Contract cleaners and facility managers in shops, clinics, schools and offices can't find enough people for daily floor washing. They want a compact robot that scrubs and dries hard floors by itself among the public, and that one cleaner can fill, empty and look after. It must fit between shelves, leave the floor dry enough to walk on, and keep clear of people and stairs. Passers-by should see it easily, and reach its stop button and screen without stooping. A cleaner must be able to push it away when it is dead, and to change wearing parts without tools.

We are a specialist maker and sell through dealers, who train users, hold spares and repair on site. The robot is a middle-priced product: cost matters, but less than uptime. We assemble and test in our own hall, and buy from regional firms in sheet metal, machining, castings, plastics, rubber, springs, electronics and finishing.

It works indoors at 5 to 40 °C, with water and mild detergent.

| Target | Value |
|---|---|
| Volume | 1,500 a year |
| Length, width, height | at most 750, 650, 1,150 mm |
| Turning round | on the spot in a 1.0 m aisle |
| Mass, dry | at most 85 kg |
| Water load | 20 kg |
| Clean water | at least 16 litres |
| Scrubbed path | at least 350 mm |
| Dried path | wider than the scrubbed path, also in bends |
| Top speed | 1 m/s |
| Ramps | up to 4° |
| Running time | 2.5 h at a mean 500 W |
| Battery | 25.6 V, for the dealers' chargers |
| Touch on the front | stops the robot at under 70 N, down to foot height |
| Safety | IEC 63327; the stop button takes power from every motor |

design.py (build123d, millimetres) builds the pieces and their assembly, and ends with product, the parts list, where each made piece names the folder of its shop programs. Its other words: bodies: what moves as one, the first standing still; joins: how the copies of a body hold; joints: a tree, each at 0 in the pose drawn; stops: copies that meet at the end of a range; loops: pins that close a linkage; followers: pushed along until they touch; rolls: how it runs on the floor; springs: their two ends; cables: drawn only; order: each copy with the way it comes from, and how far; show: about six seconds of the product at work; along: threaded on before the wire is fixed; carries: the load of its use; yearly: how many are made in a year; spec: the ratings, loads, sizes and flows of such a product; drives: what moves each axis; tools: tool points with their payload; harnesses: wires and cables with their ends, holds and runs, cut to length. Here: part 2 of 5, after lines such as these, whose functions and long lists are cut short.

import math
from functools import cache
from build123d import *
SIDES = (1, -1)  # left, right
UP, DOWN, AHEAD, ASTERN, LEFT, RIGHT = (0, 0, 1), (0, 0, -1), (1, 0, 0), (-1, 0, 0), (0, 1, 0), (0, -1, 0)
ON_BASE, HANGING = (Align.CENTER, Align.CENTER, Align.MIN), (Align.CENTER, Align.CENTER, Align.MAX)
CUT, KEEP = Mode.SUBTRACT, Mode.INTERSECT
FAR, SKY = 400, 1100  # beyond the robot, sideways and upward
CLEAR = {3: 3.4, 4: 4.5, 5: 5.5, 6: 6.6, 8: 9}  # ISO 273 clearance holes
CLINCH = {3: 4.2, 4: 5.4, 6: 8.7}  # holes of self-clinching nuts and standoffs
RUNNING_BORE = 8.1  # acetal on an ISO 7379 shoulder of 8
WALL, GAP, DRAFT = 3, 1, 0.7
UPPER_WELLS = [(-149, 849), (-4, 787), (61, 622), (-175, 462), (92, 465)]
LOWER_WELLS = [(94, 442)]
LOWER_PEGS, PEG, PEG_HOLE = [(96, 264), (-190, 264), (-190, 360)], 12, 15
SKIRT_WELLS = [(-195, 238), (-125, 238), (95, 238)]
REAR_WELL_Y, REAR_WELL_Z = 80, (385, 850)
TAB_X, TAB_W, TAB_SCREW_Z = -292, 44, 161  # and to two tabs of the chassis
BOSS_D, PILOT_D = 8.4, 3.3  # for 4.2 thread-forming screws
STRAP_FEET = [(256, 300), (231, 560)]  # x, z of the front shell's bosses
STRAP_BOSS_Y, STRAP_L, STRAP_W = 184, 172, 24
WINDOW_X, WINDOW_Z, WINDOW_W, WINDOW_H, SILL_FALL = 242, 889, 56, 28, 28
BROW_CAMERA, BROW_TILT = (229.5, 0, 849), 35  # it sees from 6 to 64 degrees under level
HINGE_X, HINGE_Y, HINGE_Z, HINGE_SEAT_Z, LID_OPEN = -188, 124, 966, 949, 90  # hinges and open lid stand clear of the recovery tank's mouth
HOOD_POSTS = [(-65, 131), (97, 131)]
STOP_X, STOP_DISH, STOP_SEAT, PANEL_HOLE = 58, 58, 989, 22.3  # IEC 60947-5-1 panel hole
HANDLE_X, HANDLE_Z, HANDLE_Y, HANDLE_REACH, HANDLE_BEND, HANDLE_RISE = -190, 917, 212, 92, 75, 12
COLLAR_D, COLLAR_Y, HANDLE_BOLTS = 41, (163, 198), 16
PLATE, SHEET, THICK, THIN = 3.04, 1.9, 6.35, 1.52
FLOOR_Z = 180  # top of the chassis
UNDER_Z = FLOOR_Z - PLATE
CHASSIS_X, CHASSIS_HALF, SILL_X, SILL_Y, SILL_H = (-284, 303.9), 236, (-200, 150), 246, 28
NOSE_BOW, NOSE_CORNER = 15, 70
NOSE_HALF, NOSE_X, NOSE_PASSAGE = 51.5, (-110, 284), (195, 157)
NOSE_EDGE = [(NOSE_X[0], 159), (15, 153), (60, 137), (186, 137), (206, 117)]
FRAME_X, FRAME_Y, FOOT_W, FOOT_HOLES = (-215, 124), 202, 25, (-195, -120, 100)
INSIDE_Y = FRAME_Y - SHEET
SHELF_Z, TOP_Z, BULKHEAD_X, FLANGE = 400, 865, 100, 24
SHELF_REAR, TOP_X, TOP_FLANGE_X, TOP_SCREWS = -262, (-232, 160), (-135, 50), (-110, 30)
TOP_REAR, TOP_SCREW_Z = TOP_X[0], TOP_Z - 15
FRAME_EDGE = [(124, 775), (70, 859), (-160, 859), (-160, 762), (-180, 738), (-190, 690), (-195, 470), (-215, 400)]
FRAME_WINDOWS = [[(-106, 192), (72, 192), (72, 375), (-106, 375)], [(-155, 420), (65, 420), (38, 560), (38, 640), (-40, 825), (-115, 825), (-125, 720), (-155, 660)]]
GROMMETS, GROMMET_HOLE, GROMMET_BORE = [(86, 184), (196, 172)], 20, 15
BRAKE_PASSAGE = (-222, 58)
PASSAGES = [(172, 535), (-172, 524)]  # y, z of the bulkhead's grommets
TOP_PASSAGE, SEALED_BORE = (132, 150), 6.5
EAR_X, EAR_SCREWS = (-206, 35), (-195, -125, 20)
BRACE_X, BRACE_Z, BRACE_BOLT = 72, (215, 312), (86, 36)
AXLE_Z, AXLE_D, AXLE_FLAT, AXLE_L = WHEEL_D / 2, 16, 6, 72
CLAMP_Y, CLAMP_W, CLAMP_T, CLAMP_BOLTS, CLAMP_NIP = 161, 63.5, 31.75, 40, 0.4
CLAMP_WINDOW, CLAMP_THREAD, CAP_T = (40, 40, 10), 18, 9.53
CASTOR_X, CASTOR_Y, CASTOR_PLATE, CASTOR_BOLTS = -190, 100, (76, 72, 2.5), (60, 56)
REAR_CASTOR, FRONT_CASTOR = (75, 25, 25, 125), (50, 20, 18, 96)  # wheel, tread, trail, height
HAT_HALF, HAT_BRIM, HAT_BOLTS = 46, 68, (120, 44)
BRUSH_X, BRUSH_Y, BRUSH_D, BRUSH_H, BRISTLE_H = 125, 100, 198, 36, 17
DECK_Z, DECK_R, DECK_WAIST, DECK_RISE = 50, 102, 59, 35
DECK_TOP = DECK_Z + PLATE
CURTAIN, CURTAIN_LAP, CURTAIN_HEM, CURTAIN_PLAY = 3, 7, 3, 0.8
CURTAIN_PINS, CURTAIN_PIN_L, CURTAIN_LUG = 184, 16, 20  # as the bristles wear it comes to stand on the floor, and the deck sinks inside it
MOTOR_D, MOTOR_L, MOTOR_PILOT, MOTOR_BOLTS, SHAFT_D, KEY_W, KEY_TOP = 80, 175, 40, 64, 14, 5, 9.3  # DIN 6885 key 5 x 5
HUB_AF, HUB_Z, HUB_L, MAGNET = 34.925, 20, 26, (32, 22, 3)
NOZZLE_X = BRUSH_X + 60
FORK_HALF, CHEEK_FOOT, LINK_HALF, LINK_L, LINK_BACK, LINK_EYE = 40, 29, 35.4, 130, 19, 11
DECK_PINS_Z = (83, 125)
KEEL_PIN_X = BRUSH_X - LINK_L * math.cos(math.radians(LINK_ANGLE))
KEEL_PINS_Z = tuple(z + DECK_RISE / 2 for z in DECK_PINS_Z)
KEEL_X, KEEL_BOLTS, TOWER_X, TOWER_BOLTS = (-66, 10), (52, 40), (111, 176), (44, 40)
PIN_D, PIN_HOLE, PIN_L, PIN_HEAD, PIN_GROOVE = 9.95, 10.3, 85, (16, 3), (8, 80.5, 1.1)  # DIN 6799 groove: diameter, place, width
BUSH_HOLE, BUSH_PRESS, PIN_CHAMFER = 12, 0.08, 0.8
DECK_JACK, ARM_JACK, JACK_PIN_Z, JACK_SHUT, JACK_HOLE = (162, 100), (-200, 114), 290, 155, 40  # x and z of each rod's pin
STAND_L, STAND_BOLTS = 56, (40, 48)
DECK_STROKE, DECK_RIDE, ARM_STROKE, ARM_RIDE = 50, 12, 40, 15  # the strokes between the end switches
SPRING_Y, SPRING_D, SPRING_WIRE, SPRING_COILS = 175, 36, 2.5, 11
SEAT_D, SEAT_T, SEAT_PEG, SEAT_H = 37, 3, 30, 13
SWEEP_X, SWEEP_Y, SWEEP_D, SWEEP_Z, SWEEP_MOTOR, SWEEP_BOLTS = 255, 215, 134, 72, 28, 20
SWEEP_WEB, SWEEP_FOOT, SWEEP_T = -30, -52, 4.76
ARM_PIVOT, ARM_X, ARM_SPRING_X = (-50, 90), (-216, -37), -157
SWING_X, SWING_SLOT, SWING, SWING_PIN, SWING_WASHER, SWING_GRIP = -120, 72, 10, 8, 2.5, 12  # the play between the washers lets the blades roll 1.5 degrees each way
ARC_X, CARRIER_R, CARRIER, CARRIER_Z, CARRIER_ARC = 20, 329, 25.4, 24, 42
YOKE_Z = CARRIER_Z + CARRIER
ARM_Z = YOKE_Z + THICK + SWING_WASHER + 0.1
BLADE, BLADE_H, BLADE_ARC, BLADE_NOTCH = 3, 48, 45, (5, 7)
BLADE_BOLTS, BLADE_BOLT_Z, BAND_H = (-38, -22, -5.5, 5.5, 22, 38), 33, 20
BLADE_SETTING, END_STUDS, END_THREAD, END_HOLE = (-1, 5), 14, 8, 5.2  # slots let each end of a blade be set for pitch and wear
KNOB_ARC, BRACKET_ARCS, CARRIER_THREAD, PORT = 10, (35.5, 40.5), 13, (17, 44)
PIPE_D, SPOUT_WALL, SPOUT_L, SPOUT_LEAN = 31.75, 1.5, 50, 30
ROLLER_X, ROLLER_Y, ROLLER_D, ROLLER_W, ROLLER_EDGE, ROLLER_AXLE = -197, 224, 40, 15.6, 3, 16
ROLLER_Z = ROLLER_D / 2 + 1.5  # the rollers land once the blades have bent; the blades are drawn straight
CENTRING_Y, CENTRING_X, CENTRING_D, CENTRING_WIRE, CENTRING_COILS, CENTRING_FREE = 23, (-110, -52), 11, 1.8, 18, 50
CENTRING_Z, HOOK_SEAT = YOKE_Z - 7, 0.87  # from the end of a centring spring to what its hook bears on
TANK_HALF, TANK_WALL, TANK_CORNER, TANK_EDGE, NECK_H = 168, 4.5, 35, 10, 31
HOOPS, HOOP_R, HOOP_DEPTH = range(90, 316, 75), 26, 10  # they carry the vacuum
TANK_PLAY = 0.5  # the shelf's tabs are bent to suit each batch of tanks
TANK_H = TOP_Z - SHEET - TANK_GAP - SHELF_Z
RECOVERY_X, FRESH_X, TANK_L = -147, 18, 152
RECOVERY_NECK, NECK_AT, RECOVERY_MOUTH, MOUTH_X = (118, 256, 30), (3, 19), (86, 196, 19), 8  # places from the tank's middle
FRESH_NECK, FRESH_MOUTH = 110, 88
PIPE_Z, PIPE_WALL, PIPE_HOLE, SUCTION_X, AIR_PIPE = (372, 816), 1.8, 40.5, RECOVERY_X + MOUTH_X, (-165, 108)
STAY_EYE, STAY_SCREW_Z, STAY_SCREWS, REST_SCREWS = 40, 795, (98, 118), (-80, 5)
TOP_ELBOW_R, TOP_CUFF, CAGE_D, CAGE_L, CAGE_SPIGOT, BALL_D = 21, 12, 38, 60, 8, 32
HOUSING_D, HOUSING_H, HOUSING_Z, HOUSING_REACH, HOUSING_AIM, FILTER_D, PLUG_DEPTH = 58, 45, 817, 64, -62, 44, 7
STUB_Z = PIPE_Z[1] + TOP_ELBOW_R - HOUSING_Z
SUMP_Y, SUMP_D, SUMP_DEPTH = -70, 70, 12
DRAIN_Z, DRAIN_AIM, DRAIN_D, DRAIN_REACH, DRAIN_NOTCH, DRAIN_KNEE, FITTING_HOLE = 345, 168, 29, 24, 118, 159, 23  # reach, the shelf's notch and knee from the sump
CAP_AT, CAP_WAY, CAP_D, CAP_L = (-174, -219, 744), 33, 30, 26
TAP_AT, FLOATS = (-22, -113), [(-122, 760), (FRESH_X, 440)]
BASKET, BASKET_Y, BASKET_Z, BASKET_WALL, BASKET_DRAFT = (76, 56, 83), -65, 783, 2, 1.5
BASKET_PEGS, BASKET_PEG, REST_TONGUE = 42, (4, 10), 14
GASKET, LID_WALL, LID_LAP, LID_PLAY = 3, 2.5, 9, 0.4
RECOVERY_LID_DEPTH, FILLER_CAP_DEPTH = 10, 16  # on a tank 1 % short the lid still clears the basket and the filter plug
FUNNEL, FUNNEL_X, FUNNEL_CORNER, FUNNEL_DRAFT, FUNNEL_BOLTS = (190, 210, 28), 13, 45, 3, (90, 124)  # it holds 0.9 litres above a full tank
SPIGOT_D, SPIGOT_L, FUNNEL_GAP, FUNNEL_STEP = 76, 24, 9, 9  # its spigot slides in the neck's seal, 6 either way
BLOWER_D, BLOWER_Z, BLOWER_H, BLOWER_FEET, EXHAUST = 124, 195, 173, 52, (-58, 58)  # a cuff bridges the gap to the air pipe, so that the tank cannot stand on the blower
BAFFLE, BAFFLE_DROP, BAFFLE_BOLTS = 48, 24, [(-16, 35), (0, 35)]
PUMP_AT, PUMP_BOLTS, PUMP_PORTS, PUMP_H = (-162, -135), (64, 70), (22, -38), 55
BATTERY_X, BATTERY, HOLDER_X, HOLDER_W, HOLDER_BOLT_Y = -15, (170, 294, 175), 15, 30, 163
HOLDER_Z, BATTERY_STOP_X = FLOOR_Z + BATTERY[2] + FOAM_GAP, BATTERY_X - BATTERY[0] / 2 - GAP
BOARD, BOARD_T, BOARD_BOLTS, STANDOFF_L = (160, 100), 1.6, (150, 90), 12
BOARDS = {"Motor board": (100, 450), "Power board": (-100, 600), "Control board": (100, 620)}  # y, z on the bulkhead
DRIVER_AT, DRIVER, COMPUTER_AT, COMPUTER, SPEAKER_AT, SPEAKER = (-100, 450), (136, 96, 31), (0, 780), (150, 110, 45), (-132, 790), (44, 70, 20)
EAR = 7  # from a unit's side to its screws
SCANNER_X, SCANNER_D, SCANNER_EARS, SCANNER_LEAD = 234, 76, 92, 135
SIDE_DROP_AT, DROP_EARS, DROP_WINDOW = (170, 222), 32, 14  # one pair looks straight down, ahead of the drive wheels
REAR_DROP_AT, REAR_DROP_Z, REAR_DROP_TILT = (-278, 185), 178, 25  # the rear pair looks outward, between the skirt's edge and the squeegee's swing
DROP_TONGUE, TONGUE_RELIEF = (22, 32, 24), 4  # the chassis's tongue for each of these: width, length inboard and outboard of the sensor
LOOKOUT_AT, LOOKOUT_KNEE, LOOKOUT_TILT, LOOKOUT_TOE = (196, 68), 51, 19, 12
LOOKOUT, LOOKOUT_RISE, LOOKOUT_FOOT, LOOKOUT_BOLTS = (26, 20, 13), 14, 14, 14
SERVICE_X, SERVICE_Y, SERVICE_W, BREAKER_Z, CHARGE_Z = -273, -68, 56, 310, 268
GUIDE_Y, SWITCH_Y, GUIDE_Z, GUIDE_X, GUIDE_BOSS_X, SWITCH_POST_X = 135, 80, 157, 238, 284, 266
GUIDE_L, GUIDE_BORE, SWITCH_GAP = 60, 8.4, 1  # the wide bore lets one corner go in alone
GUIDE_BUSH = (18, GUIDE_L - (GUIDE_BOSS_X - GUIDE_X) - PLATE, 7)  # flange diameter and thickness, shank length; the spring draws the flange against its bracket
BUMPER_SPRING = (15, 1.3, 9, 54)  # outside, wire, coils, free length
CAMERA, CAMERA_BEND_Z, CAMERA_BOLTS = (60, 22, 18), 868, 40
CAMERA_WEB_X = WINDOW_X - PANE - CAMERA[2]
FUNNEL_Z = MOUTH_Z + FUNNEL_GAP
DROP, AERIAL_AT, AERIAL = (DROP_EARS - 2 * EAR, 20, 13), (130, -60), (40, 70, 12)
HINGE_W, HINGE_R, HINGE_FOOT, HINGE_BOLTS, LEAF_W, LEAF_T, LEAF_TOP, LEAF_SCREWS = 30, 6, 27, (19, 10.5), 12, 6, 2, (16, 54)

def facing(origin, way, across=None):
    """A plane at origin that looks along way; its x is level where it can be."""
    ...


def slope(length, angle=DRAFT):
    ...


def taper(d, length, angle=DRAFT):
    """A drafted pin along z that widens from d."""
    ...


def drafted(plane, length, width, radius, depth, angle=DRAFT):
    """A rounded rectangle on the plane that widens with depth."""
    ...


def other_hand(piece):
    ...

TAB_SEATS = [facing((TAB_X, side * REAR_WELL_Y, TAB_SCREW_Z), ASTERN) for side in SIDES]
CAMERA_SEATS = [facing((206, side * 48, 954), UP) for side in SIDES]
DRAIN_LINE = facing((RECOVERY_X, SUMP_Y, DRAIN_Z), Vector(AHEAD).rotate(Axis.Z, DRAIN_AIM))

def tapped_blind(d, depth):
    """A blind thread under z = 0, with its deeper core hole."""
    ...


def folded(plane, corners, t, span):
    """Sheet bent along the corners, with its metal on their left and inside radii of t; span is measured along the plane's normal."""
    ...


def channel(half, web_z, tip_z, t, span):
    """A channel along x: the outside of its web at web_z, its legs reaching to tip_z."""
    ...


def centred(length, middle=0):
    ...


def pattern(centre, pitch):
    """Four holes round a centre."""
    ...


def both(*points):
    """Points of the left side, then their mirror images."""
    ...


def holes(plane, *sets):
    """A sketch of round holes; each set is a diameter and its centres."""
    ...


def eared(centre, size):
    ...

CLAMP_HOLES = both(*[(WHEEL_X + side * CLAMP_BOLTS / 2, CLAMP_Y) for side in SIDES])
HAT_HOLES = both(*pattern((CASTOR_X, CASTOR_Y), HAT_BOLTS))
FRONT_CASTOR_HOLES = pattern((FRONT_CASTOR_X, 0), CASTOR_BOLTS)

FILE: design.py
KEEL_HOLES = pattern((sum(KEEL_X) / 2, 0), KEEL_BOLTS)
TOWER_HOLES = pattern((sum(TOWER_X) / 2, 0), TOWER_BOLTS)
STAND_HOLES = pattern((DECK_JACK[0], 0), STAND_BOLTS) + pattern((ARM_JACK[0], 0), STAND_BOLTS)
FRAME_HOLES = both(*[(x, FRAME_Y + 14) for x in FOOT_HOLES]) + both(BRACE_BOLT)
SPRING_HOLES = [*both((BRUSH_X, SPRING_Y)), (ARM_SPRING_X, 0)]
SWEEP_HOLES = both(*[(SWEEP_X + side * SWEEP_BOLTS / 2, SWEEP_Y + SWEEP_FOOT) for side in SIDES])
GUIDE_HOLES = both((GUIDE_X - 20, GUIDE_Y), (GUIDE_X - 20, SWITCH_Y))
HOLDER_HOLES = both((HOLDER_X, HOLDER_BOLT_Y))
BATTERY_STOP_HOLES = both((BATTERY_STOP_X - 17, 25))
SERVICE_HOLES = both(*[(SERVICE_X + 12.5, SERVICE_Y + side * 19) for side in SIDES])
BLOWER_HOLES = [(AIR_PIPE[0] + BLOWER_FEET * math.cos(k * math.tau / 3), AIR_PIPE[1] + BLOWER_FEET * math.sin(k * math.tau / 3)) for k in range(3)]
EXHAUST_AT = (AIR_PIPE[0] + EXHAUST[0], AIR_PIPE[1] + EXHAUST[1])
BAFFLE_HOLES = [(EXHAUST_AT[0] + x, EXHAUST_AT[1] + y) for x, y in BAFFLE_BOLTS]
PUMP_HOLES = pattern(PUMP_AT, PUMP_BOLTS)
SIDE_DROPS = [Pos(*at, FLOOR_Z) * Rot(0, 0, -90 - side * 90) for at, side in zip(both(SIDE_DROP_AT), SIDES)]
REAR_DROPS = [Pos(*at, REAR_DROP_Z) * Rot(side * REAR_DROP_TILT, 0, -90) for at, side in zip(both(REAR_DROP_AT), SIDES)]
DROPS = SIDE_DROPS + REAR_DROPS
LOOKOUT_STANDS = [Pos(*at, FLOOR_Z) * Rot(0, 0, side * LOOKOUT_TOE) for at, side in zip(both(LOOKOUT_AT), SIDES)]
LOOKOUT_SEAT = Plane(facing((0, 0, LOOKOUT_KNEE), Vector(AHEAD).rotate(Axis.Y, LOOKOUT_TILT)).location * Pos(0, LOOKOUT_RISE))
LOOKOUT_FEET = both((-LOOKOUT_FOOT, LOOKOUT_BOLTS / 2))
LOOKOUT_HOLES = [tuple((stand * Pos(*foot)).position)[:2] for stand in LOOKOUT_STANDS for foot in LOOKOUT_FEET]
SENSOR_HOLES = both((SCANNER_X, SCANNER_EARS / 2)) + [tuple((place * Pos(side * DROP_EARS / 2, 0)).position)[:2] for place in SIDE_DROPS for side in SIDES]
MOTOR_HOLES = both(*pattern((BRUSH_X, BRUSH_Y), [MOTOR_BOLTS / math.sqrt(2)] * 2))
CURTAIN_HOLES = pattern((BRUSH_X, 0), (CURTAIN_PINS, 2 * BRUSH_Y))
BOARD_HOLES = [hole for centre in BOARDS.values() for hole in pattern(centre, BOARD_BOLTS)]
UNIT_HOLES = eared(DRIVER_AT, DRIVER) + eared(COMPUTER_AT, COMPUTER) + eared(SPEAKER_AT, SPEAKER)
STRAP_HOLES = [(x - STRAP_L, z) for x, z in STRAP_FEET]
TOP_HOLES = [(x, TOP_SCREW_Z) for x in TOP_SCREWS]
FUNNEL_HOLES = pattern((FRESH_X, 0), FUNNEL_BOLTS)
EAR_HOLES = [(x, COLLAR_Y[0] + 14) for x in EAR_SCREWS]
HINGE_HOLES = [(HINGE_X + x, HINGE_Y + y) for x, y in both(HINGE_BOLTS)]
CAP_SEAT = facing(CAP_AT, (math.sin(math.radians(CAP_WAY)), 0, -math.cos(math.radians(CAP_WAY))), LEFT)
CLIP_SEAT = CAP_SEAT.offset(CAP_L - 12)
COVER_HOLES, CLIP_HOLE = UPPER_WELLS + LOWER_WELLS + SKIRT_WELLS + STRAP_HOLES, (CLIP_SEAT.origin.X, CLIP_SEAT.origin.Z)


def make_chassis():
    width, inboard, outboard = DROP_TONGUE
    knee, tip = ((REAR_DROPS[0] * Pos(reach, 0)).position for reach in (inboard, -outboard))
    bend_y = knee.Y - (FLOOR_Z - knee.Z) / slope(1, REAR_DROP_TILT)
    root_y = bend_y - TONGUE_RELIEF
    with BuildPart() as chassis:
        with BuildSketch(Plane.XY.offset(UNDER_Z)) as outline:
            with BuildLine():
                rear, front = both((CHASSIS_X[0], CHASSIS_HALF)), both((CHASSIS_X[1] - NOSE_BOW, CHASSIS_HALF))
                Polyline(front[0], *rear, front[1])
                ThreePointArc(front[1], (CHASSIS_X[1], 0), front[0])  # the bumper bottoms on this edge
            make_face()
            fillet(outline.vertices().group_by(Axis.X)[-1], NOSE_CORNER)
            with Locations(*both((REAR_DROP_AT[0], root_y + FAR / 2))):
                Rectangle(width + 2 * TONGUE_RELIEF, FAR, mode=CUT)
            fillet(outline.vertices().group_by(Axis.X)[1], TONGUE_RELIEF / 2)
            with Locations((CHASSIS_X[0], 0)):
                SlotOverall(100, 56, mode=CUT)  # suction hose
        extrude(amount=PLATE)
        add(channel(SILL_Y, FLOOR_Z, FLOOR_Z - SILL_H, PLATE, SILL_X))
        for side in SIDES:
            add(folded(Plane.XZ, [(TAB_X + FLANGE, FLOOR_Z), (TAB_X, FLOOR_Z), (TAB_X, FLOOR_Z - SILL_H)], PLATE, centred(TAB_W, side * REAR_WELL_Y)))
        with Locations(*TAB_SEATS):
            Cylinder(2, PLATE, align=HANGING, mode=CUT)
        tongue = folded(Plane.YZ, [(tip.Y, tip.Z), (knee.Y, knee.Z), (bend_y, FLOOR_Z), (root_y, FLOOR_Z)], PLATE, centred(width, REAR_DROP_AT[0]))
        add([tongue, other_hand(tongue)])
        for place in REAR_DROPS:
            extrude(holes(Plane(place), (DROP_WINDOW, [(0, 0)]), (3, eared((0, 0), DROP))), amount=-PLATE, mode=CUT)
        openings = [(MOTOR_D + 12, both((BRUSH_X, BRUSH_Y))), (JACK_HOLE, [(DECK_JACK[0], 0), (ARM_JACK[0], 0)]), (GROMMET_HOLE, [*both(*GROMMETS), BRAKE_PASSAGE]), (DROP_WINDOW, both(SIDE_DROP_AT)), (PIPE_D, [EXHAUST_AT])]
        plain = [(CLINCH[6], FRAME_HOLES), (CLEAR[8], CLAMP_HOLES), (CLEAR[5], BLOWER_HOLES + GUIDE_HOLES)]
        tapped = [(5, HAT_HOLES + KEEL_HOLES + STAND_HOLES + SPRING_HOLES + HOLDER_HOLES + BATTERY_STOP_HOLES + SWEEP_HOLES), (4, BAFFLE_HOLES + PUMP_HOLES + SERVICE_HOLES + LOOKOUT_HOLES), (3, SENSOR_HOLES)]
        extrude(holes(Plane.XY.offset(UNDER_Z), *openings, *plain, *tapped), amount=PLATE, mode=CUT)
    return chassis.part


def make_nose_keel():
    """A channel that carries the front castor; its cheeks run aft as two ribs, welded under the chassis."""
    with BuildPart() as keel:
        add(channel(NOSE_HALF, FRONT_CASTOR[3], UNDER_Z, PLATE, NOSE_X))
        with BuildSketch(Plane.XZ) as outline:
            Polygon((NOSE_X[1], 0), (NOSE_X[1], SKY), (NOSE_X[0], SKY), *NOSE_EDGE, (NOSE_EDGE[-1][0], 0), align=None)
            fillet(outline.vertices(), 10)
            with Locations(NOSE_PASSAGE):
                Circle(GROMMET_HOLE / 2, mode=CUT)
        extrude(amount=FAR, both=True, mode=KEEP)
        extrude(holes(Plane.XY.offset(FRONT_CASTOR[3]), (CLINCH[6], FRONT_CASTOR_HOLES)), amount=PLATE, mode=CUT)
    return keel.part


def make_exhaust_baffle():
    """Spreads the blower's jet under the chassis, well above the floor. The outlet is at the origin."""
    half = BAFFLE / 2
    with BuildPart() as baffle:
        add(folded(Plane.YZ, [(BAFFLE_BOLTS[0][1] + 7, 0), (half, 0), (half, -BAFFLE_DROP), (-half, -BAFFLE_DROP)], SHEET, centred(BAFFLE)))
        fillet(baffle.edges().filter_by(Axis.Z).group_by(Axis.Y)[0], 6)
        extrude(holes(Plane.XY, (CLEAR[4], BAFFLE_BOLTS)), amount=-SHEET, mode=CUT)
    return baffle.part


@cache
def make_left_upright():
    with BuildPart() as upright:
        add(folded(Plane.YZ, [(INSIDE_Y, TOP_Z), (INSIDE_Y, FLOOR_Z), (FRAME_Y + FOOT_W, FLOOR_Z)], SHEET, FRAME_X))
        with BuildSketch(Plane.XZ) as outline:
            Polygon((FRAME_X[0], 0), (FRAME_X[1], 0), *FRAME_EDGE, align=None)
            for window in FRAME_WINDOWS:
                Polygon(*window, align=None, mode=CUT)
            fillet(outline.vertices(), 8)
        extrude(amount=-FAR, mode=KEEP)
        extrude(holes(Plane.XZ, (CLINCH[4], COVER_HOLES + [CLIP_HOLE]), (CLEAR[4], TOP_HOLES), (PEG_HOLE, LOWER_PEGS)), amount=-FAR, mode=CUT)
        extrude(holes(Plane.XY.offset(FLOOR_Z), (CLEAR[6], FRAME_HOLES)), amount=SHEET, mode=CUT)
    return upright.part


def make_right_upright():
    return other_hand(make_left_upright())


def rear_flange(x, z, well_z):
    """The turned-down rear edge that the rear cover is screwed to."""
    with BuildPart() as flange:
        add(folded(Plane.XZ, [(x + FLANGE, z), (x, z), (x, z - FLANGE)], SHEET, centred(2 * REAR_WELL_Y + 30)))
        extrude(holes(Plane.YZ, (CLINCH[4], [(side * REAR_WELL_Y, well_z) for side in SIDES])), amount=-FAR, mode=CUT)
    return flange.part


def make_shelf():
    with BuildPart() as shelf:
        with BuildSketch(Plane.XY.offset(SHELF_Z)) as outline:
            with Locations((BULKHEAD_X, 0)):
                Rectangle(BULKHEAD_X - SHELF_REAR - 6, 2 * INSIDE_Y - 12, align=(Align.MAX, Align.CENTER))
            fillet(outline.vertices().group_by(Axis.X)[0], 40)
        extrude(amount=-SHEET)
        add(channel(INSIDE_Y, SHELF_Z, SHELF_Z - FLANGE, SHEET, (FRAME_X[0] + 5, BULKHEAD_X)))
        add(rear_flange(SHELF_REAR, SHELF_Z, REAR_WELL_Z[0]))
        root = TANK_HALF + TANK_PLAY
        for x in (RECOVERY_X + 30, FRESH_X + 30):  # lanced tabs cradle the tanks
            with Locations(*[(x, side * (root - 8), SHELF_Z) for side in SIDES]):
                Box(36, 28, 3 * SHEET, mode=CUT)
            tab = folded(Plane.YZ, [(root, SHELF_Z + 20), (root, SHELF_Z - SHEET), (root + 8, SHELF_Z - SHEET)], SHEET, centred(30, x))
            add([tab, other_hand(tab)])
        for x in (middle - TANK_L / 2 - TANK_PLAY for middle in (RECOVERY_X, FRESH_X)):
            with Locations((x + 8, 50, SHELF_Z)):
                Box(28, 36, 3 * SHEET, mode=CUT)
            add(folded(Plane.XZ, [(x - 8, SHELF_Z - SHEET), (x, SHELF_Z - SHEET), (x, SHELF_Z + 20)], SHEET, centred(30, -50)))
        sets = [(PIPE_HOLE + 21, [AIR_PIPE]), (FITTING_HOLE + 20, [TAP_AT]), (10, both(BRACE_BOLT))]  # the small ones let a driver through to the brace's foot
        extrude(holes(Plane.XY.offset(SHELF_Z), *sets), amount=-SHEET, mode=CUT)
        with BuildSketch(Plane.XY.offset(SHELF_Z)):  # the suction pipe and the sump
            with Locations((RECOVERY_X, SUMP_Y / 2)):
                SlotCenterToCenter(-SUMP_Y, SUMP_D + 8, rotation=90)
        extrude(amount=-SHEET, mode=CUT)
        with BuildSketch(Plane.XY.offset(SHELF_Z)):  # the drain hose
            with Locations((SHELF_REAR, DRAIN_LINE.offset(DRAIN_NOTCH).origin.Y)):
                RectangleRounded(40, DRAIN_D + 15, 8)
        extrude(amount=-FLANGE, mode=CUT)
    return shelf.part


def make_frame_brace():
    """Keeps the uprights from swaying sideways, stops the battery, and takes the nose keel's load by its foot."""
    with BuildPart() as brace:
        with BuildSketch(Plane.YZ.offset(BRACE_X)):
            with Locations((0, sum(BRACE_Z) / 2)):
                Rectangle(2 * INSIDE_Y, BRACE_Z[1] - BRACE_Z[0])
                with GridLocations(90, 0, 3, 1):
                    Circle(22, mode=CUT)
        extrude(amount=SHEET)
        add(folded(Plane.XZ, [(BRACE_X, BRACE_Z[0]), (BRACE_X, FLOOR_Z), (BRACE_X + FLANGE, FLOOR_Z)], SHEET, centred(2 * NOSE_HALF)))
        extrude(holes(Plane.XY.offset(FLOOR_Z), (CLEAR[6], both(BRACE_BOLT))), amount=SHEET, mode=CUT)
    return brace.part


def make_bulkhead():
    front, low, high = BULKHEAD_X + FLANGE, SHELF_Z - FLANGE, FRAME_EDGE[0][1]
    with BuildPart() as bulkhead:
        add(folded(Plane.XY, [(front, INSIDE_Y), (BULKHEAD_X, INSIDE_Y), (BULKHEAD_X, -INSIDE_Y), (front, -INSIDE_Y)], SHEET, (low, high)))
        with BuildSketch(Plane.YZ.offset(BULKHEAD_X)):
            with Locations((0, high)):
                RectangleRounded(2 * INSIDE_Y - 40, 2 * (TOP_Z - 5 - high), 20)
        extrude(amount=SHEET)
        extrude(holes(Plane.YZ, (CLINCH[3], BOARD_HOLES), (CLINCH[4], UNIT_HOLES), (GROMMET_HOLE, PASSAGES)), amount=FAR, mode=CUT)
    return bulkhead.part


def make_top_plate():
    length, width, radius = RECOVERY_NECK
    with BuildPart() as plate:
        with BuildSketch(Plane.XY.offset(TOP_Z)):
            with Locations((sum(TOP_X) / 2 + 3, 0)):
                RectangleRounded(TOP_X[1] - TOP_X[0] - 6, 2 * INSIDE_Y - 12, 55)
        extrude(amount=-SHEET)
        add(channel(INSIDE_Y, TOP_Z, TOP_Z - FLANGE, SHEET, TOP_FLANGE_X))
        add(rear_flange(TOP_REAR, TOP_Z, REAR_WELL_Z[1]))
        with BuildSketch(Plane.XY.offset(TOP_Z)):
            with Locations((RECOVERY_X + NECK_AT[0], NECK_AT[1])):
                RectangleRounded(length + 7, width + 7, radius + 3.5)
            with Locations((FRESH_X, 0)):
                Circle(FRESH_NECK / 2 + 3.5)
        extrude(amount=-SHEET, mode=CUT)
        sets = [(CLINCH[4], both(*HOOD_POSTS)), (GROMMET_HOLE, [TOP_PASSAGE]), (CLEAR[5], both(*EAR_HOLES)), (CLEAR[4], FUNNEL_HOLES)]
        extrude(holes(Plane.XY.offset(TOP_Z), *sets), amount=-SHEET, mode=CUT)
        extrude(holes(Plane.XZ, (CLINCH[4], TOP_HOLES)), amount=FAR, both=True, mode=CUT)
    return plate.part


def handle_seat(y):
    """The handle's plane, raised toward the rear, with z along the knuckles' axis."""
    return facing((HANDLE_X, y, HANDLE_Z), (0, math.copysign(1, y), 0), Vector(AHEAD).rotate(Axis.Y, HANDLE_RISE))


def make_left_handle_ear():
    """Leads the handle's load forward to the uprights, and carries a hinge of the lid."""
    inner, seat, top = COLLAR_Y[0] - PLATE, HINGE_SEAT_Z - PLATE, HANDLE_Z + 19
    (rear, front), tab = EAR_X, (HINGE_X - HINGE_R, HINGE_X + HINGE_FOOT + 5)
    with BuildPart() as ear:
        add(folded(Plane.YZ, [(HINGE_Y - HINGE_W / 2, seat), (inner, seat), (inner, TOP_Z), (inner + FOOT_W, TOP_Z)], PLATE, EAR_X))
        with BuildSketch(Plane.XZ) as outline:
            Polygon((rear, 0), (front, 0), (front, TOP_Z + FOOT_W), (tab[1], top), (tab[1], SKY), (tab[0], SKY), (tab[0], top), (rear, top - 10), align=None)
            fillet(outline.vertices(), 8)
        extrude(amount=-FAR, mode=KEEP)
        with Locations(handle_seat(inner)), GridLocations(0, HANDLE_BOLTS, 1, 2):
            Hole(CLINCH[6] / 2)
        extrude(holes(Plane.XY, (5, EAR_HOLES), (4, HINGE_HOLES)), amount=SKY, mode=CUT)
    return ear.part


def make_right_handle_ear():
    return other_hand(make_left_handle_ear())


def make_shell_strap():
    """Its foot bears on x = 0, its leg lies on y = 0."""
    reach = FRAME_Y - STRAP_BOSS_Y
    with BuildPart() as strap:
        add(folded(Plane.XY, [(0, -reach - 8), (0, SHEET), (-STRAP_L - 8, SHEET)], SHEET, centred(STRAP_W)))
        extrude(holes(Plane.YZ, (CLEAR[4], [(-reach, 0)])), amount=-SHEET, mode=CUT)
        extrude(holes(Plane.XZ, (CLEAR[4], [(-STRAP_L, 0)])), amount=-SHEET, mode=CUT)
    return strap.part


def make_battery_holder():
    top, half, foot = HOLDER_Z, BATTERY[1] / 2 + GAP, HOLDER_BOLT_Y + 9
    with BuildPart() as holder:
        add(folded(Plane.YZ, [(-foot, FLOOR_Z), (-half, FLOOR_Z), (-half, top), (half, top), (half, FLOOR_Z), (foot, FLOOR_Z)], SHEET, centred(HOLDER_W, HOLDER_X)))
        extrude(holes(Plane.XY.offset(FLOOR_Z), (CLEAR[5], HOLDER_HOLES)), amount=SHEET, mode=CUT)
    return holder.part


def make_battery_stop():
    with BuildPart() as stop:
        add(folded(Plane.XZ, [(BATTERY_STOP_X - FOOT_W, FLOOR_Z), (BATTERY_STOP_X, FLOOR_Z), (BATTERY_STOP_X, FLOOR_Z + FOOT_W)], PLATE, centred(80)))
        fillet(stop.edges().filter_by(Axis.X).group_by(Axis.Z)[-1], 6)
        extrude(holes(Plane.XY.offset(FLOOR_Z), (CLEAR[5], BATTERY_STOP_HOLES)), amount=PLATE, mode=CUT)
    return stop.part


def make_service_bracket():
    with BuildPart() as bracket:
        add(folded(Plane.XZ, [(SERVICE_X, BREAKER_Z + 26), (SERVICE_X, FLOOR_Z), (SERVICE_X + 20, FLOOR_Z)], PLATE, centred(SERVICE_W, -SERVICE_Y)))
        fillet(bracket.edges().filter_by(Axis.X).group_by(Axis.Z)[-1], 6)
        extrude(holes(Plane.YZ, (PANEL_HOLE, [(SERVICE_Y, BREAKER_Z), (SERVICE_Y, CHARGE_Z)])), amount=-FAR, mode=CUT)
        extrude(holes(Plane.XY.offset(FLOOR_Z), (CLEAR[4], SERVICE_HOLES)), amount=PLATE, mode=CUT)
    return bracket.part


BROW_WAY = Vector(DOWN).rotate(Axis.Y, BROW_TILT)
CAMERA_PLANES = [facing((CAMERA_WEB_X, 0, WINDOW_Z), AHEAD), facing(BROW_CAMERA, Vector(AHEAD).rotate(Axis.Y, BROW_TILT))]


def make_camera_bracket():
    x, y, z = CAMERA_SEATS[0].origin
    tip, knee = [CAMERA_PLANES[1].origin + BROW_WAY * reach for reach in (12, -14)]
    with BuildPart() as bracket:
        add(folded(Plane.XZ, [(tip.X, tip.Z), (knee.X, knee.Z), (CAMERA_WEB_X, CAMERA_BEND_Z), (CAMERA_WEB_X, z), (x - 8, z)], SHEET, centred(2 * y + 18)))
        with Locations(*[(x, side * (y + 8), WINDOW_Z + 25) for side in SIDES]):
            Box(80, 56, 100, align=HANGING, mode=CUT)  # room for the plugs and the screwdriver
        extrude(holes(Plane.XY.offset(z), (CLEAR[4], both((x, y)))), amount=-SHEET, mode=CUT)
        with Locations(*CAMERA_PLANES), GridLocations(CAMERA_BOLTS, 0, 2, 1):
            Cylinder(CLEAR[3] / 2, 3 * SHEET, mode=CUT)
    return bracket.part


def make_drop_sensor_bracket():
    """Stands on z = 0 with the front of its web on x = 0; its head leans forward."""
    tip = LOOKOUT_SEAT.from_local_coords((0, LOOKOUT[1] / 2))
    with BuildPart() as bracket:
        add(folded(Plane.XZ, [(-LOOKOUT_FOOT - EAR, 0), (0, 0), (0, LOOKOUT_KNEE), (tip.X, tip.Z)], SHEET, centred(LOOKOUT[0])))
        extrude(holes(Plane.XY, (CLEAR[4], LOOKOUT_FEET)), amount=SHEET, mode=CUT)
        with Locations(LOOKOUT_SEAT), GridLocations(LOOKOUT_BOLTS, 0, 2, 1):
            Cylinder(CLEAR[3] / 2, 3 * SHEET, mode=CUT)
    return bracket.part


def make_bumper_bracket():
    """Carries one guide and one switch; its front face is x = 0, its top z = 0."""
    apart, drop = GUIDE_Y - SWITCH_Y, UNDER_Z - GUIDE_Z
    with BuildPart() as bracket:
        add(folded(Plane.XZ, [(0, -drop - 14), (0, 0), (-30, 0)], PLATE, centred(apart + 28)))
        fillet(bracket.edges().filter_by(Axis.X).group_by(Axis.Z)[0], 6)
        extrude(holes(Plane.YZ, (BUSH_HOLE, [(side * apart / 2, -drop) for side in SIDES])), amount=-PLATE, mode=CUT)
        extrude(holes(Plane.XY, (5, both((GUIDE_HOLES[0][0] - GUIDE_X, apart / 2)))), amount=-PLATE, mode=CUT)
    return bracket.part


def make_guide_bush():
    flange, thick, shank = GUIDE_BUSH
    with BuildPart() as bush:
        Cylinder(flange / 2, thick, align=HANGING)
        Cylinder((BUSH_HOLE + BUSH_PRESS) / 2, shank, align=ON_BASE)
        chamfer(bush.edges().sort_by(Axis.Z)[-1], 0.5)
        Hole(GUIDE_BORE / 2)
    return bush.part


def sleeve(d, bore, length):
    with BuildPart() as tube:
        Cylinder(d / 2, length, align=ON_BASE)
        Hole(bore / 2)
    return tube.part


def make_bumper_spring():
    return sleeve(BUMPER_SPRING[0], BUMPER_SPRING[0] - 2 * BUMPER_SPRING[1], GUIDE_BOSS_X - GUIDE_X)

# ======== Running gear ========


def make_axle_clamp():
    """The axle lies along y through the origin; the cap presses on its flat."""
    top, bottom = UNDER_Z - AXLE_Z, CLAMP_NIP - AXLE_FLAT
    with BuildPart() as clamp:
        with BuildSketch(Plane.XZ):
            with Locations((0, (top + bottom) / 2)):
                Rectangle(CLAMP_W, top - bottom)
                RectangleRounded(*CLAMP_WINDOW, mode=CUT)
            with Locations((0, -AXLE_D / 2)):
                SlotCenterToCenter(AXLE_D, AXLE_D, rotation=90, mode=CUT)
        extrude(amount=CLAMP_T / 2, both=True)
        with Locations(facing((0, 0, top), UP), facing((0, 0, bottom), DOWN)), GridLocations(CLAMP_BOLTS, 0, 2, 1):
            add(tapped_blind(8, CLAMP_THREAD), mode=CUT)
    return clamp.part


def make_axle_cap():
    with BuildPart() as cap:
        with BuildSketch():
            RectangleRounded(CLAMP_W + 4, CLAMP_T, 4)
            with GridLocations(CLAMP_BOLTS, 0, 2, 1):
                Circle(CLEAR[8] / 2, mode=CUT)
        extrude(amount=-CAP_T)
    return cap.part


def make_castor_bracket():
    low = REAR_CASTOR[3]
    half = [(HAT_HALF, low), (HAT_HALF, UNDER_Z - PLATE), (HAT_BRIM, UNDER_Z - PLATE)]
    with BuildPart() as bracket:
        add(folded(Plane.XZ, [(-x, z) for x, z in half[::-1]] + half, PLATE, centred(CASTOR_PLATE[1] + 2)))
        reliefs = [(side * HAT_BOLTS[0] / 2, 0) for side in SIDES]  # for the tip of a pump screw
        extrude(holes(Plane.XY, (CLINCH[6], pattern((0, 0), CASTOR_BOLTS)), (CLEAR[5], pattern((0, 0), HAT_BOLTS) + reliefs)), amount=FLOOR_Z, mode=CUT)
    return bracket.part


# ======== Brush deck and lifts ========


def float_slot(jack, stroke, ride):
    """The actuator's pin lifts at the top of this slot. Run out to its end switch, it leaves the tool free to sink, and to rise by ride."""
    x, z = jack
    spare = stroke - (JACK_PIN_Z - JACK_SHUT - z) + ride
    with BuildSketch(Plane.XZ) as slot:
        with Locations((x, z - spare / 2)):
            SlotCenterToCenter(spare, PIN_HOLE, rotation=90)
    return slot.sketch


def cheek(foot_z, tip_z, span, pins, screws):
    """The left one of two angles that carry cross pins between them."""
    corners = [(FORK_HALF - CHEEK_FOOT, foot_z), (FORK_HALF, foot_z), (FORK_HALF, tip_z)]
    with BuildPart() as angle:
        add(folded(Plane.YZ, corners if tip_z > foot_z else corners[::-1], PLATE, span))
        fillet(angle.edges().filter_by(Axis.Y).group_by(Axis.Z)[-1 if tip_z > foot_z else 0], 10)
        extrude(holes(Plane.XZ, (PIN_HOLE, pins)), amount=-FORK_HALF, mode=CUT)
        extrude(holes(Plane.XY.offset(foot_z), *screws), amount=PLATE, both=True, mode=CUT)
    return angle.part


def make_left_keel():
    return cheek(UNDER_Z, ARM_PIVOT[1] - 14, KEEL_X, [ARM_PIVOT, *[(KEEL_PIN_X, z) for z in KEEL_PINS_Z]], [(CLEAR[5], KEEL_HOLES)])


def make_right_keel():
    return other_hand(make_left_keel())


def make_actuator_stand():
    return cheek(FLOOR_Z, JACK_PIN_Z + 13, centred(STAND_L), [(0, JACK_PIN_Z)], [(CLEAR[5], pattern((0, 0), STAND_BOLTS)), (JACK_HOLE, [(0, 0)])])


def make_deck_tower():
    with BuildPart() as tower:
        add(channel(FORK_HALF, DECK_TOP, DECK_PINS_Z[1] + 12, PLATE, TOWER_X))
        fillet(tower.edges().filter_by(Axis.Y).group_by(Axis.Z)[-1], 10)
        extrude(holes(Plane.XZ, (PIN_HOLE, [(BRUSH_X, z) for z in DECK_PINS_Z])), amount=FORK_HALF, both=True, mode=CUT)
        extrude(float_slot(DECK_JACK, DECK_STROKE, DECK_RIDE), amount=FORK_HALF, both=True, mode=CUT)
        extrude(holes(Plane.XY.offset(DECK_TOP), (5, TOWER_HOLES)), amount=PLATE, mode=CUT)
    return tower.part


def make_deck_link():
    """Its first eye is at the origin, its web above."""
    with BuildPart() as link:
        add(channel(LINK_HALF, LINK_BACK, -LINK_EYE, PLATE, (-LINK_EYE, LINK_L + LINK_EYE)))
        fillet(link.edges().filter_by(Axis.Y).group_by(Axis.Z)[0], LINK_EYE)
        extrude(holes(Plane.XZ, (BUSH_HOLE, [(0, 0), (LINK_L, 0)])), amount=LINK_HALF, both=True, mode=CUT)
        with BuildSketch(Plane.XY.offset(LINK_BACK)):
            with Locations((LINK_L / 2, 0)):
                SlotOverall(LINK_L - 20, 36)
        extrude(amount=-PLATE, mode=CUT)
    return link.part


def make_pivot_pin():
    groove, place, width = PIN_GROOVE
    with BuildPart() as pin:
        Cylinder(PIN_D / 2, PIN_L, align=HANGING)
        chamfer(pin.edges().sort_by(Axis.Z)[0], PIN_CHAMFER)
        Cylinder(PIN_HEAD[0] / 2, PIN_HEAD[1], align=ON_BASE)
        with Locations((0, 0, -place - width)):
            add(sleeve(PIN_HEAD[0], groove, width), mode=CUT)
    return pin.part


def deck_outline(z, grow=0):
    """Two discs and the bridge between them, waisted round the front castor."""
    with BuildSketch(Plane.XY.offset(z)) as outline:
        with Locations(*both((BRUSH_X, BRUSH_Y))):
            Circle(DECK_R + grow)
        with Locations((BRUSH_X + DECK_WAIST + grow, 0)):
            Rectangle(DECK_R + DECK_WAIST + 2 * grow, 2 * BRUSH_Y, align=(Align.MAX, Align.CENTER))
        fillet([v for v in outline.vertices() if abs(v.Y) < BRUSH_Y / 2], 12 - grow)
    return outline.sketch


def make_deck():
    with BuildPart() as deck:
        extrude(deck_outline(DECK_Z), amount=PLATE)
        sets = [(MOTOR_PILOT + 0.3, both((BRUSH_X, BRUSH_Y))), (CLEAR[5], MOTOR_HOLES + TOWER_HOLES), (6.2, CURTAIN_HOLES), (5, both((BRUSH_X, SPRING_Y), (NOZZLE_X, BRUSH_Y)))]
        extrude(holes(Plane.XY.offset(DECK_Z), *sets), amount=PLATE, mode=CUT)
    return deck.part


def make_splash_curtain():
    """Hangs on the deck by its lip, and slides on four shoulder screws."""
    with BuildPart() as curtain:
        extrude(deck_outline(CURTAIN_HEM, CURTAIN_PLAY + CURTAIN), amount=DECK_TOP + CURTAIN - CURTAIN_HEM)
        extrude(deck_outline(0, CURTAIN_PLAY), amount=DECK_TOP, mode=CUT)
        extrude(deck_outline(DECK_Z, -CURTAIN_LAP), amount=10, mode=CUT)
        extrude(holes(Plane.XY.offset(DECK_TOP), (CURTAIN_LUG, CURTAIN_HOLES)), amount=CURTAIN)
        extrude(holes(Plane.XY.offset(DECK_TOP), (CLEAR[8], CURTAIN_HOLES)), amount=CURTAIN, mode=CUT)
    return curtain.part


def make_brush_hub():
    with BuildPart() as hub:
        with BuildSketch():
            RegularPolygon(HUB_AF / 2, 6, major_radius=False)
            Circle(SHAFT_D / 2, mode=CUT)
            Rectangle(KEY_TOP, KEY_W, align=(Align.MIN, Align.CENTER), mode=CUT)
        extrude(amount=HUB_L)
        Cone(HUB_AF / 2 - 0.5, HUB_AF / 2 - 0.5 + HUB_L, HUB_L, align=ON_BASE, mode=KEEP)  # lead-in for the brush
    return hub.part


def make_spring_seat():
    with BuildPart() as seat:
        Cylinder(SEAT_D / 2, SEAT_T, align=ON_BASE)
        Cylinder(SEAT_PEG / 2, SEAT_H, align=ON_BASE)
        chamfer(seat.edges().sort_by(Axis.Z)[-1], SEAT_T)
        Hole(CLEAR[5] / 2)
    return seat.part


def make_deck_spring():
    return sleeve(SPRING_D, SPRING_D - 2 * SPRING_WIRE, UNDER_Z - DECK_TOP - 2 * SEAT_T)


def make_side_brush_bracket():
    """The motor stands at the origin; the foot goes under the chassis."""
    top = UNDER_Z - SWEEP_Z
    with BuildPart() as bracket:
        add(folded(Plane.YZ, [(16, 0), (SWEEP_WEB, 0), (SWEEP_WEB, top), (SWEEP_FOOT - 11, top)], SWEEP_T, centred(32)))
        fillet(bracket.edges().filter_by(Axis.Z).group_by(Axis.Y)[-1], 15)
        extrude(holes(Plane.XY, (10.3, [(0, 0)]), (CLEAR[3], [(side * SWEEP_BOLTS / 2, 0) for side in SIDES])), amount=-SWEEP_T, mode=CUT)
        extrude(holes(Plane.XY.offset(top), (CLEAR[5], [(side * SWEEP_BOLTS / 2, SWEEP_FOOT) for side in SIDES])), amount=-SWEEP_T, mode=CUT)
    return bracket.part


# ======== Squeegee ========


def on_arc(angle, radius=CARRIER_R):
    """A point of the squeegee's curve, by its angle from straight astern."""
    return ARC_X - radius * math.cos(math.radians(angle)), radius * math.sin(math.radians(angle))


def radial(angle, radius, z=BLADE_BOLT_Z, way=1):
    """A plane on the squeegee's curve that looks outward, or inward."""
    return facing((*on_arc(angle, radius), z), Vector(ASTERN).rotate(Axis.Z, -angle) * way)


def curved_strip(radius, t, z, height, arc, slotted=False):
    """A strip along the squeegee's curve, with the holes or slots of the blade bolts."""
    with BuildPart() as strip:
        with BuildSketch(Plane.XY.offset(z)):
            with BuildLine():
                inner = CenterArc((ARC_X, 0), radius, 180 - arc, 2 * arc)
                outer = CenterArc((ARC_X, 0), radius + t, 180 - arc, 2 * arc)
                Line(inner @ 0, outer @ 0)
                Line(inner @ 1, outer @ 1)
            make_face()
        extrude(amount=height, dir=UP)
        with BuildSketch(*[radial(angle, radius) for angle in BLADE_BOLTS]):
            if slotted:
                SlotCenterPoint((0, sum(BLADE_SETTING) / 2), (0, BLADE_SETTING[1]), CLEAR[5])
            else:
                Circle(CLEAR[5] / 2)
        extrude(amount=1.5 * CARRIER, both=True, mode=CUT)
    return strip.part


FRONT_BLADE_R, REAR_BLADE_R = CARRIER_R - CARRIER / 2 - BLADE, CARRIER_R + CARRIER / 2
NOTCH_ARCS = range(-35, 36, 10)
KNOB_HOLES, BRACKET_HOLES = both(on_arc(KNOB_ARC)), [on_arc(angle) for angle in BRACKET_ARCS]
CARRIER_ENDS = [facing(end.origin, -side * end.x_dir) for side in SIDES for end in [radial(side * CARRIER_ARC, CARRIER_R)]]
SPOUT_SEAT = facing((*on_arc(0), YOKE_Z + THICK), Vector(UP).rotate(Axis.Y, SPOUT_LEAN), Vector(AHEAD).rotate(Axis.Y, SPOUT_LEAN))


def make_squeegee_carrier():
    with BuildPart() as carrier:
        add(curved_strip(CARRIER_R - CARRIER / 2, CARRIER, CARRIER_Z, CARRIER, CARRIER_ARC))
        with BuildSketch():
            with Locations(on_arc(0)):
                SlotOverall(PORT[1], PORT[0], rotation=90)
        extrude(amount=YOKE_Z, mode=CUT)
        for d, centres in ((6, KNOB_HOLES), (5, both(*BRACKET_HOLES))):
            with Locations(*[(*centre, YOKE_Z) for centre in centres]):
                add(tapped_blind(d, CARRIER_THREAD), mode=CUT)
        with Locations(*CARRIER_ENDS), GridLocations(END_STUDS, 0, 2, 1):
            add(tapped_blind(4, END_THREAD), mode=CUT)
    return carrier.part


def make_front_blade():
    with BuildPart() as blade:
        add(curved_strip(FRONT_BLADE_R, BLADE, 0, BLADE_H, CARRIER_ARC, slotted=True))
        with Locations(*[radial(angle, FRONT_BLADE_R, 0) for angle in NOTCH_ARCS]):
            Box(BLADE_NOTCH[0], 2 * BLADE_NOTCH[1], 4 * BLADE, mode=CUT)  # the water comes in here
    return blade.part


def make_rear_blade():
    with BuildPart() as blade:
        add(curved_strip(REAR_BLADE_R, BLADE, 0, BLADE_H, CARRIER_ARC, slotted=True))
        add(curved_strip(REAR_BLADE_R, BLADE, 0, CARRIER_Z, BLADE_ARC))
    return blade.part


def make_end_blade():
    """Shuts one end of the suction channel, so that all the air comes in by the notches."""
    with BuildPart() as blade:
        with BuildSketch():
            with Locations((0, BLADE_H / 2 - BLADE_BOLT_Z)):
                Rectangle(CARRIER, BLADE_H)
            with GridLocations(END_STUDS, 0, 2, 1):
                Circle(END_HOLE / 2, mode=CUT)
        extrude(amount=BLADE)
    return blade.part


def make_front_band():
    return curved_strip(FRONT_BLADE_R - THIN, THIN, CARRIER_Z, BAND_H, CARRIER_ARC)


def make_rear_band():
    return curved_strip(REAR_BLADE_R + BLADE, THIN, CARRIER_Z, BAND_H, CARRIER_ARC)


def make_yoke():
    half = [(CENTRING_X[0] + 6, 31), (-130, 31), (-150, 24), (-245, 24), (-292, 68), (-316, 68), (-330, 20)]
    with BuildPart() as yoke:
        with BuildSketch(Plane.XY.offset(YOKE_Z)) as outline:
            Polygon(*half, *[(x, -y) for x, y in half[::-1]], align=None)
            fillet(outline.vertices(), 3)
            SlotArc(CenterArc((SWING_X, 0), SWING_SLOT, 180 - SWING, 2 * SWING, mode=Mode.PRIVATE), SWING_PIN + 0.25, mode=CUT)
            with Locations(on_arc(0)):
                SlotOverall(28, PORT[0] + 3, rotation=90, mode=CUT)
        extrude(amount=THICK)
        sets = [(SWING_PIN + 0.25, [(SWING_X, 0)]), (CLEAR[6], KNOB_HOLES), (4, both((CENTRING_X[0] - 2, CENTRING_Y)))]
        extrude(holes(Plane.XY.offset(YOKE_Z), *sets), amount=THICK, mode=CUT)
    return yoke.part


def make_spout():
    with BuildPart() as spout:
        with Locations((0, 0, -PIPE_D)):
            add(sleeve(PIPE_D, PIPE_D - 2 * SPOUT_WALL, SPOUT_L + PIPE_D))
        split(bisect_by=Plane.XY.rotated((0, -SPOUT_LEAN, 0)))
    return spout.part


def make_squeegee_arm():
    top = ARM_JACK[1] + 12
    with BuildPart() as arm:
        add(channel(LINK_HALF, ARM_Z, top, PLATE, ARM_X))
        with BuildSketch(Plane.XZ) as cheek:
            Polygon((ARM_X[0], 0), (ARM_X[1], 0), (ARM_X[1], ARM_PIVOT[1] + 12), (ARM_JACK[0] + 14, top), (ARM_X[0], top), align=None)
            fillet(cheek.vertices(), 10)
        extrude(amount=FORK_HALF, both=True, mode=KEEP)
        extrude(holes(Plane.XZ, (BUSH_HOLE, [ARM_PIVOT])), amount=FORK_HALF, both=True, mode=CUT)
        extrude(float_slot(ARM_JACK, ARM_STROKE, ARM_RIDE), amount=FORK_HALF, both=True, mode=CUT)
        sets = [(6.2, [(SWING_X, 0), (SWING_X - SWING_SLOT, 0)]), (5, [(ARM_SPRING_X, 0)]), (4, both((CENTRING_X[1] + 2, CENTRING_Y)))]
        extrude(holes(Plane.XY.offset(ARM_Z), *sets), amount=PLATE, mode=CUT)
    return arm.part


def make_arm_spring():
    return sleeve(SPRING_D, SPRING_D - 2 * SPRING_WIRE, UNDER_Z - ARM_Z - PLATE - 2 * SEAT_T)


def make_centring_spring():
    return sleeve(CENTRING_D, CENTRING_D - 2 * CENTRING_WIRE, CENTRING_X[1] - CENTRING_X[0] - 2 * HOOK_SEAT)


def make_left_roller_bracket():
    rear, front = centred(22, ROLLER_X)
    with BuildPart() as bracket:
        add(folded(Plane.YZ, [(ROLLER_Y, 9), (ROLLER_Y, YOKE_Z + PLATE), (ROLLER_Y - 12, YOKE_Z + PLATE)], PLATE, (rear, front)))
        fillet(bracket.edges().filter_by(Axis.Y).group_by(Axis.Z)[0], 10)
        with BuildSketch(Plane.XY.offset(YOKE_Z)):
            Polygon((front, ROLLER_Y - 8), (rear - 8, ROLLER_Y - 8), (-234, 223), (-259, 193), (-247, 180), (front, ROLLER_Y - 22), align=None)
        extrude(amount=PLATE)
        extrude(holes(Plane.XY.offset(YOKE_Z), (CLEAR[5], BRACKET_HOLES)), amount=PLATE, mode=CUT)
        extrude(holes(Plane.XZ, (6.2, [(ROLLER_X, ROLLER_Z)])), amount=-FAR, mode=CUT)
    return bracket.part


def make_right_roller_bracket():
    return other_hand(make_left_roller_bracket())


def make_roller():
    with BuildPart() as roller:
        Cylinder(ROLLER_D / 2, ROLLER_W, align=ON_BASE)
        fillet(roller.edges().filter_by(GeomType.CIRCLE).sort_by(Axis.Z)[-1], ROLLER_EDGE)
        Hole(RUNNING_BORE / 2)
    return roller.part


# ======== Tanks ========


def tank_form(neck, inset, sump=False):
    """A tank with stiffening hoops and a neck, or the room inside it."""
    top = TANK_H - inset
    with BuildPart() as form:
        with BuildSketch(Plane.XY.offset(inset)):
            RectangleRounded(TANK_L - 2 * inset, 2 * (TANK_HALF - inset), TANK_CORNER - inset)
        extrude(amount=top - inset)
        fillet(form.edges().filter_by(Plane.XY), TANK_EDGE - inset)
        extrude(neck(top, -inset), amount=NECK_H)
        fillet(form.edges().group_by(Axis.Z)[-1], 6 - inset)
        fillet(form.faces().filter_by(Plane.XY).sort_by(Axis.Z)[-2].inner_wires()[0].edges(), 3 + inset)
        if sump:
            extrude(holes(Plane.XY.offset(inset), (SUMP_D - 2 * inset, [(0, SUMP_Y)])), amount=-SUMP_DEPTH)
            fillet(form.edges().group_by(Axis.Z)[0], 6 - inset)
            fillet(form.faces().filter_by(Plane.XY).sort_by(Axis.Z)[1].inner_wires()[0].edges(), 3 + inset)
        out = HOOP_R - HOOP_DEPTH
        with BuildPart(mode=Mode.PRIVATE) as hoop:
            with BuildSketch(mode=Mode.PRIVATE) as way:
                RectangleRounded(TANK_L + 2 * out, 2 * (TANK_HALF + out), TANK_CORNER + out)
            path = way.wire()
            with BuildSketch(Plane(path @ 0, UP, path % 0)):
                Circle(HOOP_R + inset)
            sweep(path=path)
        with Locations(*[(0, 0, z) for z in HOOPS]):
            add(hoop.part, mode=CUT)
    return form.part


def recovery_neck(z, grow=0):
    length, width, radius = RECOVERY_NECK
    with BuildSketch(Plane.XY.offset(z)) as neck:
        with Locations(NECK_AT):
            RectangleRounded(length + 2 * grow, width + 2 * grow, radius + grow)
    return neck.sketch


def fresh_neck(z, grow=0):
    return holes(Plane.XY.offset(z), (FRESH_NECK + 2 * grow, [(0, 0)]))


def recovery_mouth(z, grow=0):
    length, width, radius = RECOVERY_MOUTH
    with BuildSketch(Plane.XY.offset(z)) as mouth:
        with Locations((MOUTH_X, 0)):
            RectangleRounded(length + 2 * grow, width + 2 * grow, radius + grow)
    return mouth.sketch


def fresh_mouth(z):
    return holes(Plane.XY.offset(z), (FRESH_MOUTH, [(0, 0)]))


def funnel_mouth(z, grow=0):
    return holes(Plane.XY.offset(z), (SPIGOT_D + 2 * (grow - LID_WALL), [(0, 0)]))


STAY_PORTS = [facing((way[0] * TANK_L / 2, y, STAY_SCREW_Z - SHELF_Z), way) for way, screws in ((ASTERN, STAY_SCREWS), (AHEAD, REST_SCREWS)) for y in screws]
RECOVERY_PORTS = [
    (PIPE_HOLE, facing((MOUTH_X, 0, 0), DOWN)),
    (PIPE_HOLE, facing((AIR_PIPE[0] - RECOVERY_X, AIR_PIPE[1], 0), DOWN)),
    (PIPE_HOLE, facing((0, SUMP_Y, -SUMP_DEPTH), DOWN)),
    *[(CLEAR[5], seat) for seat in STAY_PORTS],
    (FITTING_HOLE, facing((FLOATS[0][0] - RECOVERY_X, TANK_HALF, FLOATS[0][1] - SHELF_Z), LEFT)),
]
FRESH_PORTS = [(FITTING_HOLE, facing((TAP_AT[0] - FRESH_X, TAP_AT[1], 0), DOWN)), (FITTING_HOLE, facing((FLOATS[1][0] - FRESH_X, TANK_HALF, FLOATS[1][1] - SHELF_Z), LEFT))]


def tank(neck, mouth, ports, sump=False):
    with BuildPart() as shell:
        add(tank_form(neck, 0, sump))
        add(tank_form(neck, TANK_WALL, sump), mode=CUT)
        extrude(mouth(TANK_H + NECK_H), amount=-2 * TANK_WALL, mode=CUT)
        for d, seat in ports:
            with Locations(seat):
                Cylinder(d / 2, 3 * TANK_WALL, mode=CUT)
    return shell.part


def make_recovery_tank():
    return tank(recovery_neck, recovery_mouth, RECOVERY_PORTS, sump=True)


def make_fresh_tank():
    return tank(fresh_neck, fresh_mouth, FRESH_PORTS)


def lid_bowl(mouth, grow, floor):
    """The sunk middle of a tank's lid, which enters the mouth."""
    with BuildPart() as bowl:
        loft([mouth(z, grow + slope(z)) for z in (floor, LID_WALL)], ruled=True)
    return bowl.part


def tank_lid(mouth, depth):
    """A dished lid with a rib to lift it by; the underside of its rim is z = 0."""
    with BuildPart() as lid:
        extrude(mouth(0, LID_LAP), amount=LID_WALL)
        add(lid_bowl(mouth, -LID_PLAY, -depth))
        grip = drafted(facing((0, 0, LID_WALL), DOWN), 2 * TANK_L, 1.8, 0.5, depth + LID_WALL)
        add(lid_bowl(mouth, -LID_PLAY - LID_WALL, LID_WALL - depth) - grip, mode=CUT)
    return lid.part


def make_recovery_lid():
    return tank_lid(recovery_mouth, RECOVERY_LID_DEPTH)


def make_filler_cap():
    with BuildPart() as cap:
        add(tank_lid(funnel_mouth, FILLER_CAP_DEPTH))
        with Locations((0, SPIGOT_D / 4)):
            Hole(1.25)  # vent
    return cap.part


def make_lid_gasket():
    with BuildPart() as gasket:
        extrude(recovery_mouth(0, LID_LAP), amount=GASKET)
        extrude(recovery_mouth(0), amount=GASKET, mode=CUT)
    return gasket.part


def funnel_form(inset):
    """The funnel's basin and spigot, or the room inside them."""
    length, width, height = FUNNEL
    with BuildPart() as form:
        with BuildSketch(facing((FUNNEL_X, 0, inset), UP)):
            RectangleRounded(length - 2 * inset, width - 2 * inset, FUNNEL_CORNER - inset)
        extrude(amount=height - inset, taper=-FUNNEL_DRAFT)
        fillet(form.edges().group_by(Axis.Z)[0], 8 - inset)
        add(lid_bowl(funnel_mouth, LID_WALL - inset, -SPIGOT_L))
    return form.part


def make_funnel():
    """Sealed in the fresh tank's neck, so that what is spilt or slops runs into the tank. Its floor's underside is z = 0."""
    foot = TOP_Z - FUNNEL_Z
    with BuildPart() as funnel:
        add(funnel_form(0))
        chamfer(funnel.edges().group_by(Axis.Z)[0], 1.2)  # lead-in for the seal
        add(funnel_form(LID_WALL), mode=CUT)
        with Locations((0, 0, foot)), GridLocations(*FUNNEL_BOLTS, 2, 2):
            add(taper(BOSS_D, -foot))
            add(taper(CLEAR[4] + 0.2, FUNNEL_STEP, -DRAFT), mode=CUT)
            with Locations((0, 0, FUNNEL_STEP)):
                add(taper(PILOT_D, -foot - FUNNEL_STEP, -DRAFT), mode=CUT)
    return funnel.part


def basket_form(inset):
    length, width, height = BASKET
    return drafted(facing((0, 0, inset), UP), length - 2 * inset, width - 2 * inset, 16 - inset, height, BASKET_DRAFT)


def basket_inlet(grow=0):
    """The notch that the suction elbow blows through, open at the top."""
    bore = PIPE_D + 2 * grow
    low = PIPE_Z[1] + TOP_ELBOW_R - BASKET_Z - bore / 2 - 4
    with BuildPart() as notch:
        with BuildSketch(Plane.XZ) as outline:
            with Locations((0, low)):
                Trapezoid(bore + 2 * slope(60, 3), 60, 93, align=(Align.CENTER, Align.MIN))
            fillet(outline.vertices().group_by(Axis.Y)[0], 12 + grow)
        extrude(amount=-BASKET[1])
    return notch.part


def make_basket():
    """Stands by two pegs on its rest, beside the suction elbow and just under the tank's lid; it lifts straight out."""
    peg, length = BASKET_PEG
    with BuildPart() as basket:
        add(basket_form(0))
        add([basket_form(BASKET_WALL), basket_inlet()], mode=CUT)
        with BuildSketch():
            with GridLocations(7, 0, 9, 1):
                SlotOverall(BASKET_PEGS - 10, 3, rotation=90)
        extrude(amount=BASKET_WALL, mode=CUT)
        with Locations((0, 0, -length)), GridLocations(0, BASKET_PEGS, 1, 2):
            add(taper(peg - 2 * slope(length, 2), length, 2))
    return basket.part


def wall_stay(side, span, pipe, tongues=()):
    """An angle inside the recovery tank's front or rear wall, above the water, with an eye for the head of a standpipe."""
    wall, under, (x, y) = RECOVERY_X + side * (TANK_L / 2 - TANK_WALL), BASKET_Z - PLATE, pipe
    root, tip = wall - side * FLANGE, x - side * STAY_EYE / 2
    with BuildPart() as stay:
        add(folded(Plane.XZ, [(root, under), (wall, under), (wall, STAY_SCREW_Z + EAR)][::side], PLATE, (-span[1], -span[0])))
        with BuildSketch(Plane.XY.offset(under)):
            with Locations(((root + x) / 2, y)):
                Rectangle(abs(root - x), STAY_EYE)
            with Locations(pipe):
                Circle(STAY_EYE / 2)
                Circle(PIPE_D / 2 + 0.4, mode=CUT)
            for tongue in tongues:
                with Locations(((root + tip + side * REST_TONGUE / 2) / 2, tongue)):
                    SlotOverall(abs(root - tip) + REST_TONGUE / 2, REST_TONGUE)
                with Locations((x, tongue)):
                    Circle(CLEAR[BASKET_PEG[0]] / 2, mode=CUT)
        extrude(amount=PLATE)
        extrude(holes(Plane.YZ.offset(wall), (5, [(y, STAY_SCREW_Z) for y in STAY_SCREWS + REST_SCREWS])), amount=-side * PLATE, mode=CUT)
    return stay.part


def make_pipe_stay():
    return wall_stay(-1, centred(STAY_EYE, AIR_PIPE[1]), AIR_PIPE)


def make_basket_rest():
    tongues = centred(BASKET_PEGS, BASKET_Y)
    return wall_stay(1, (tongues[0] - REST_TONGUE / 2, STAY_EYE / 2), (SUCTION_X, 0), tongues)


def housing_form(inset):
    with BuildPart() as form:
        with Locations((0, 0, inset)):
            add(taper(HOUSING_D - 2 * inset, HOUSING_H - inset))
    return form.part


STUB_END = facing((TOP_ELBOW_R - HOUSING_REACH, 0, STUB_Z), AHEAD)
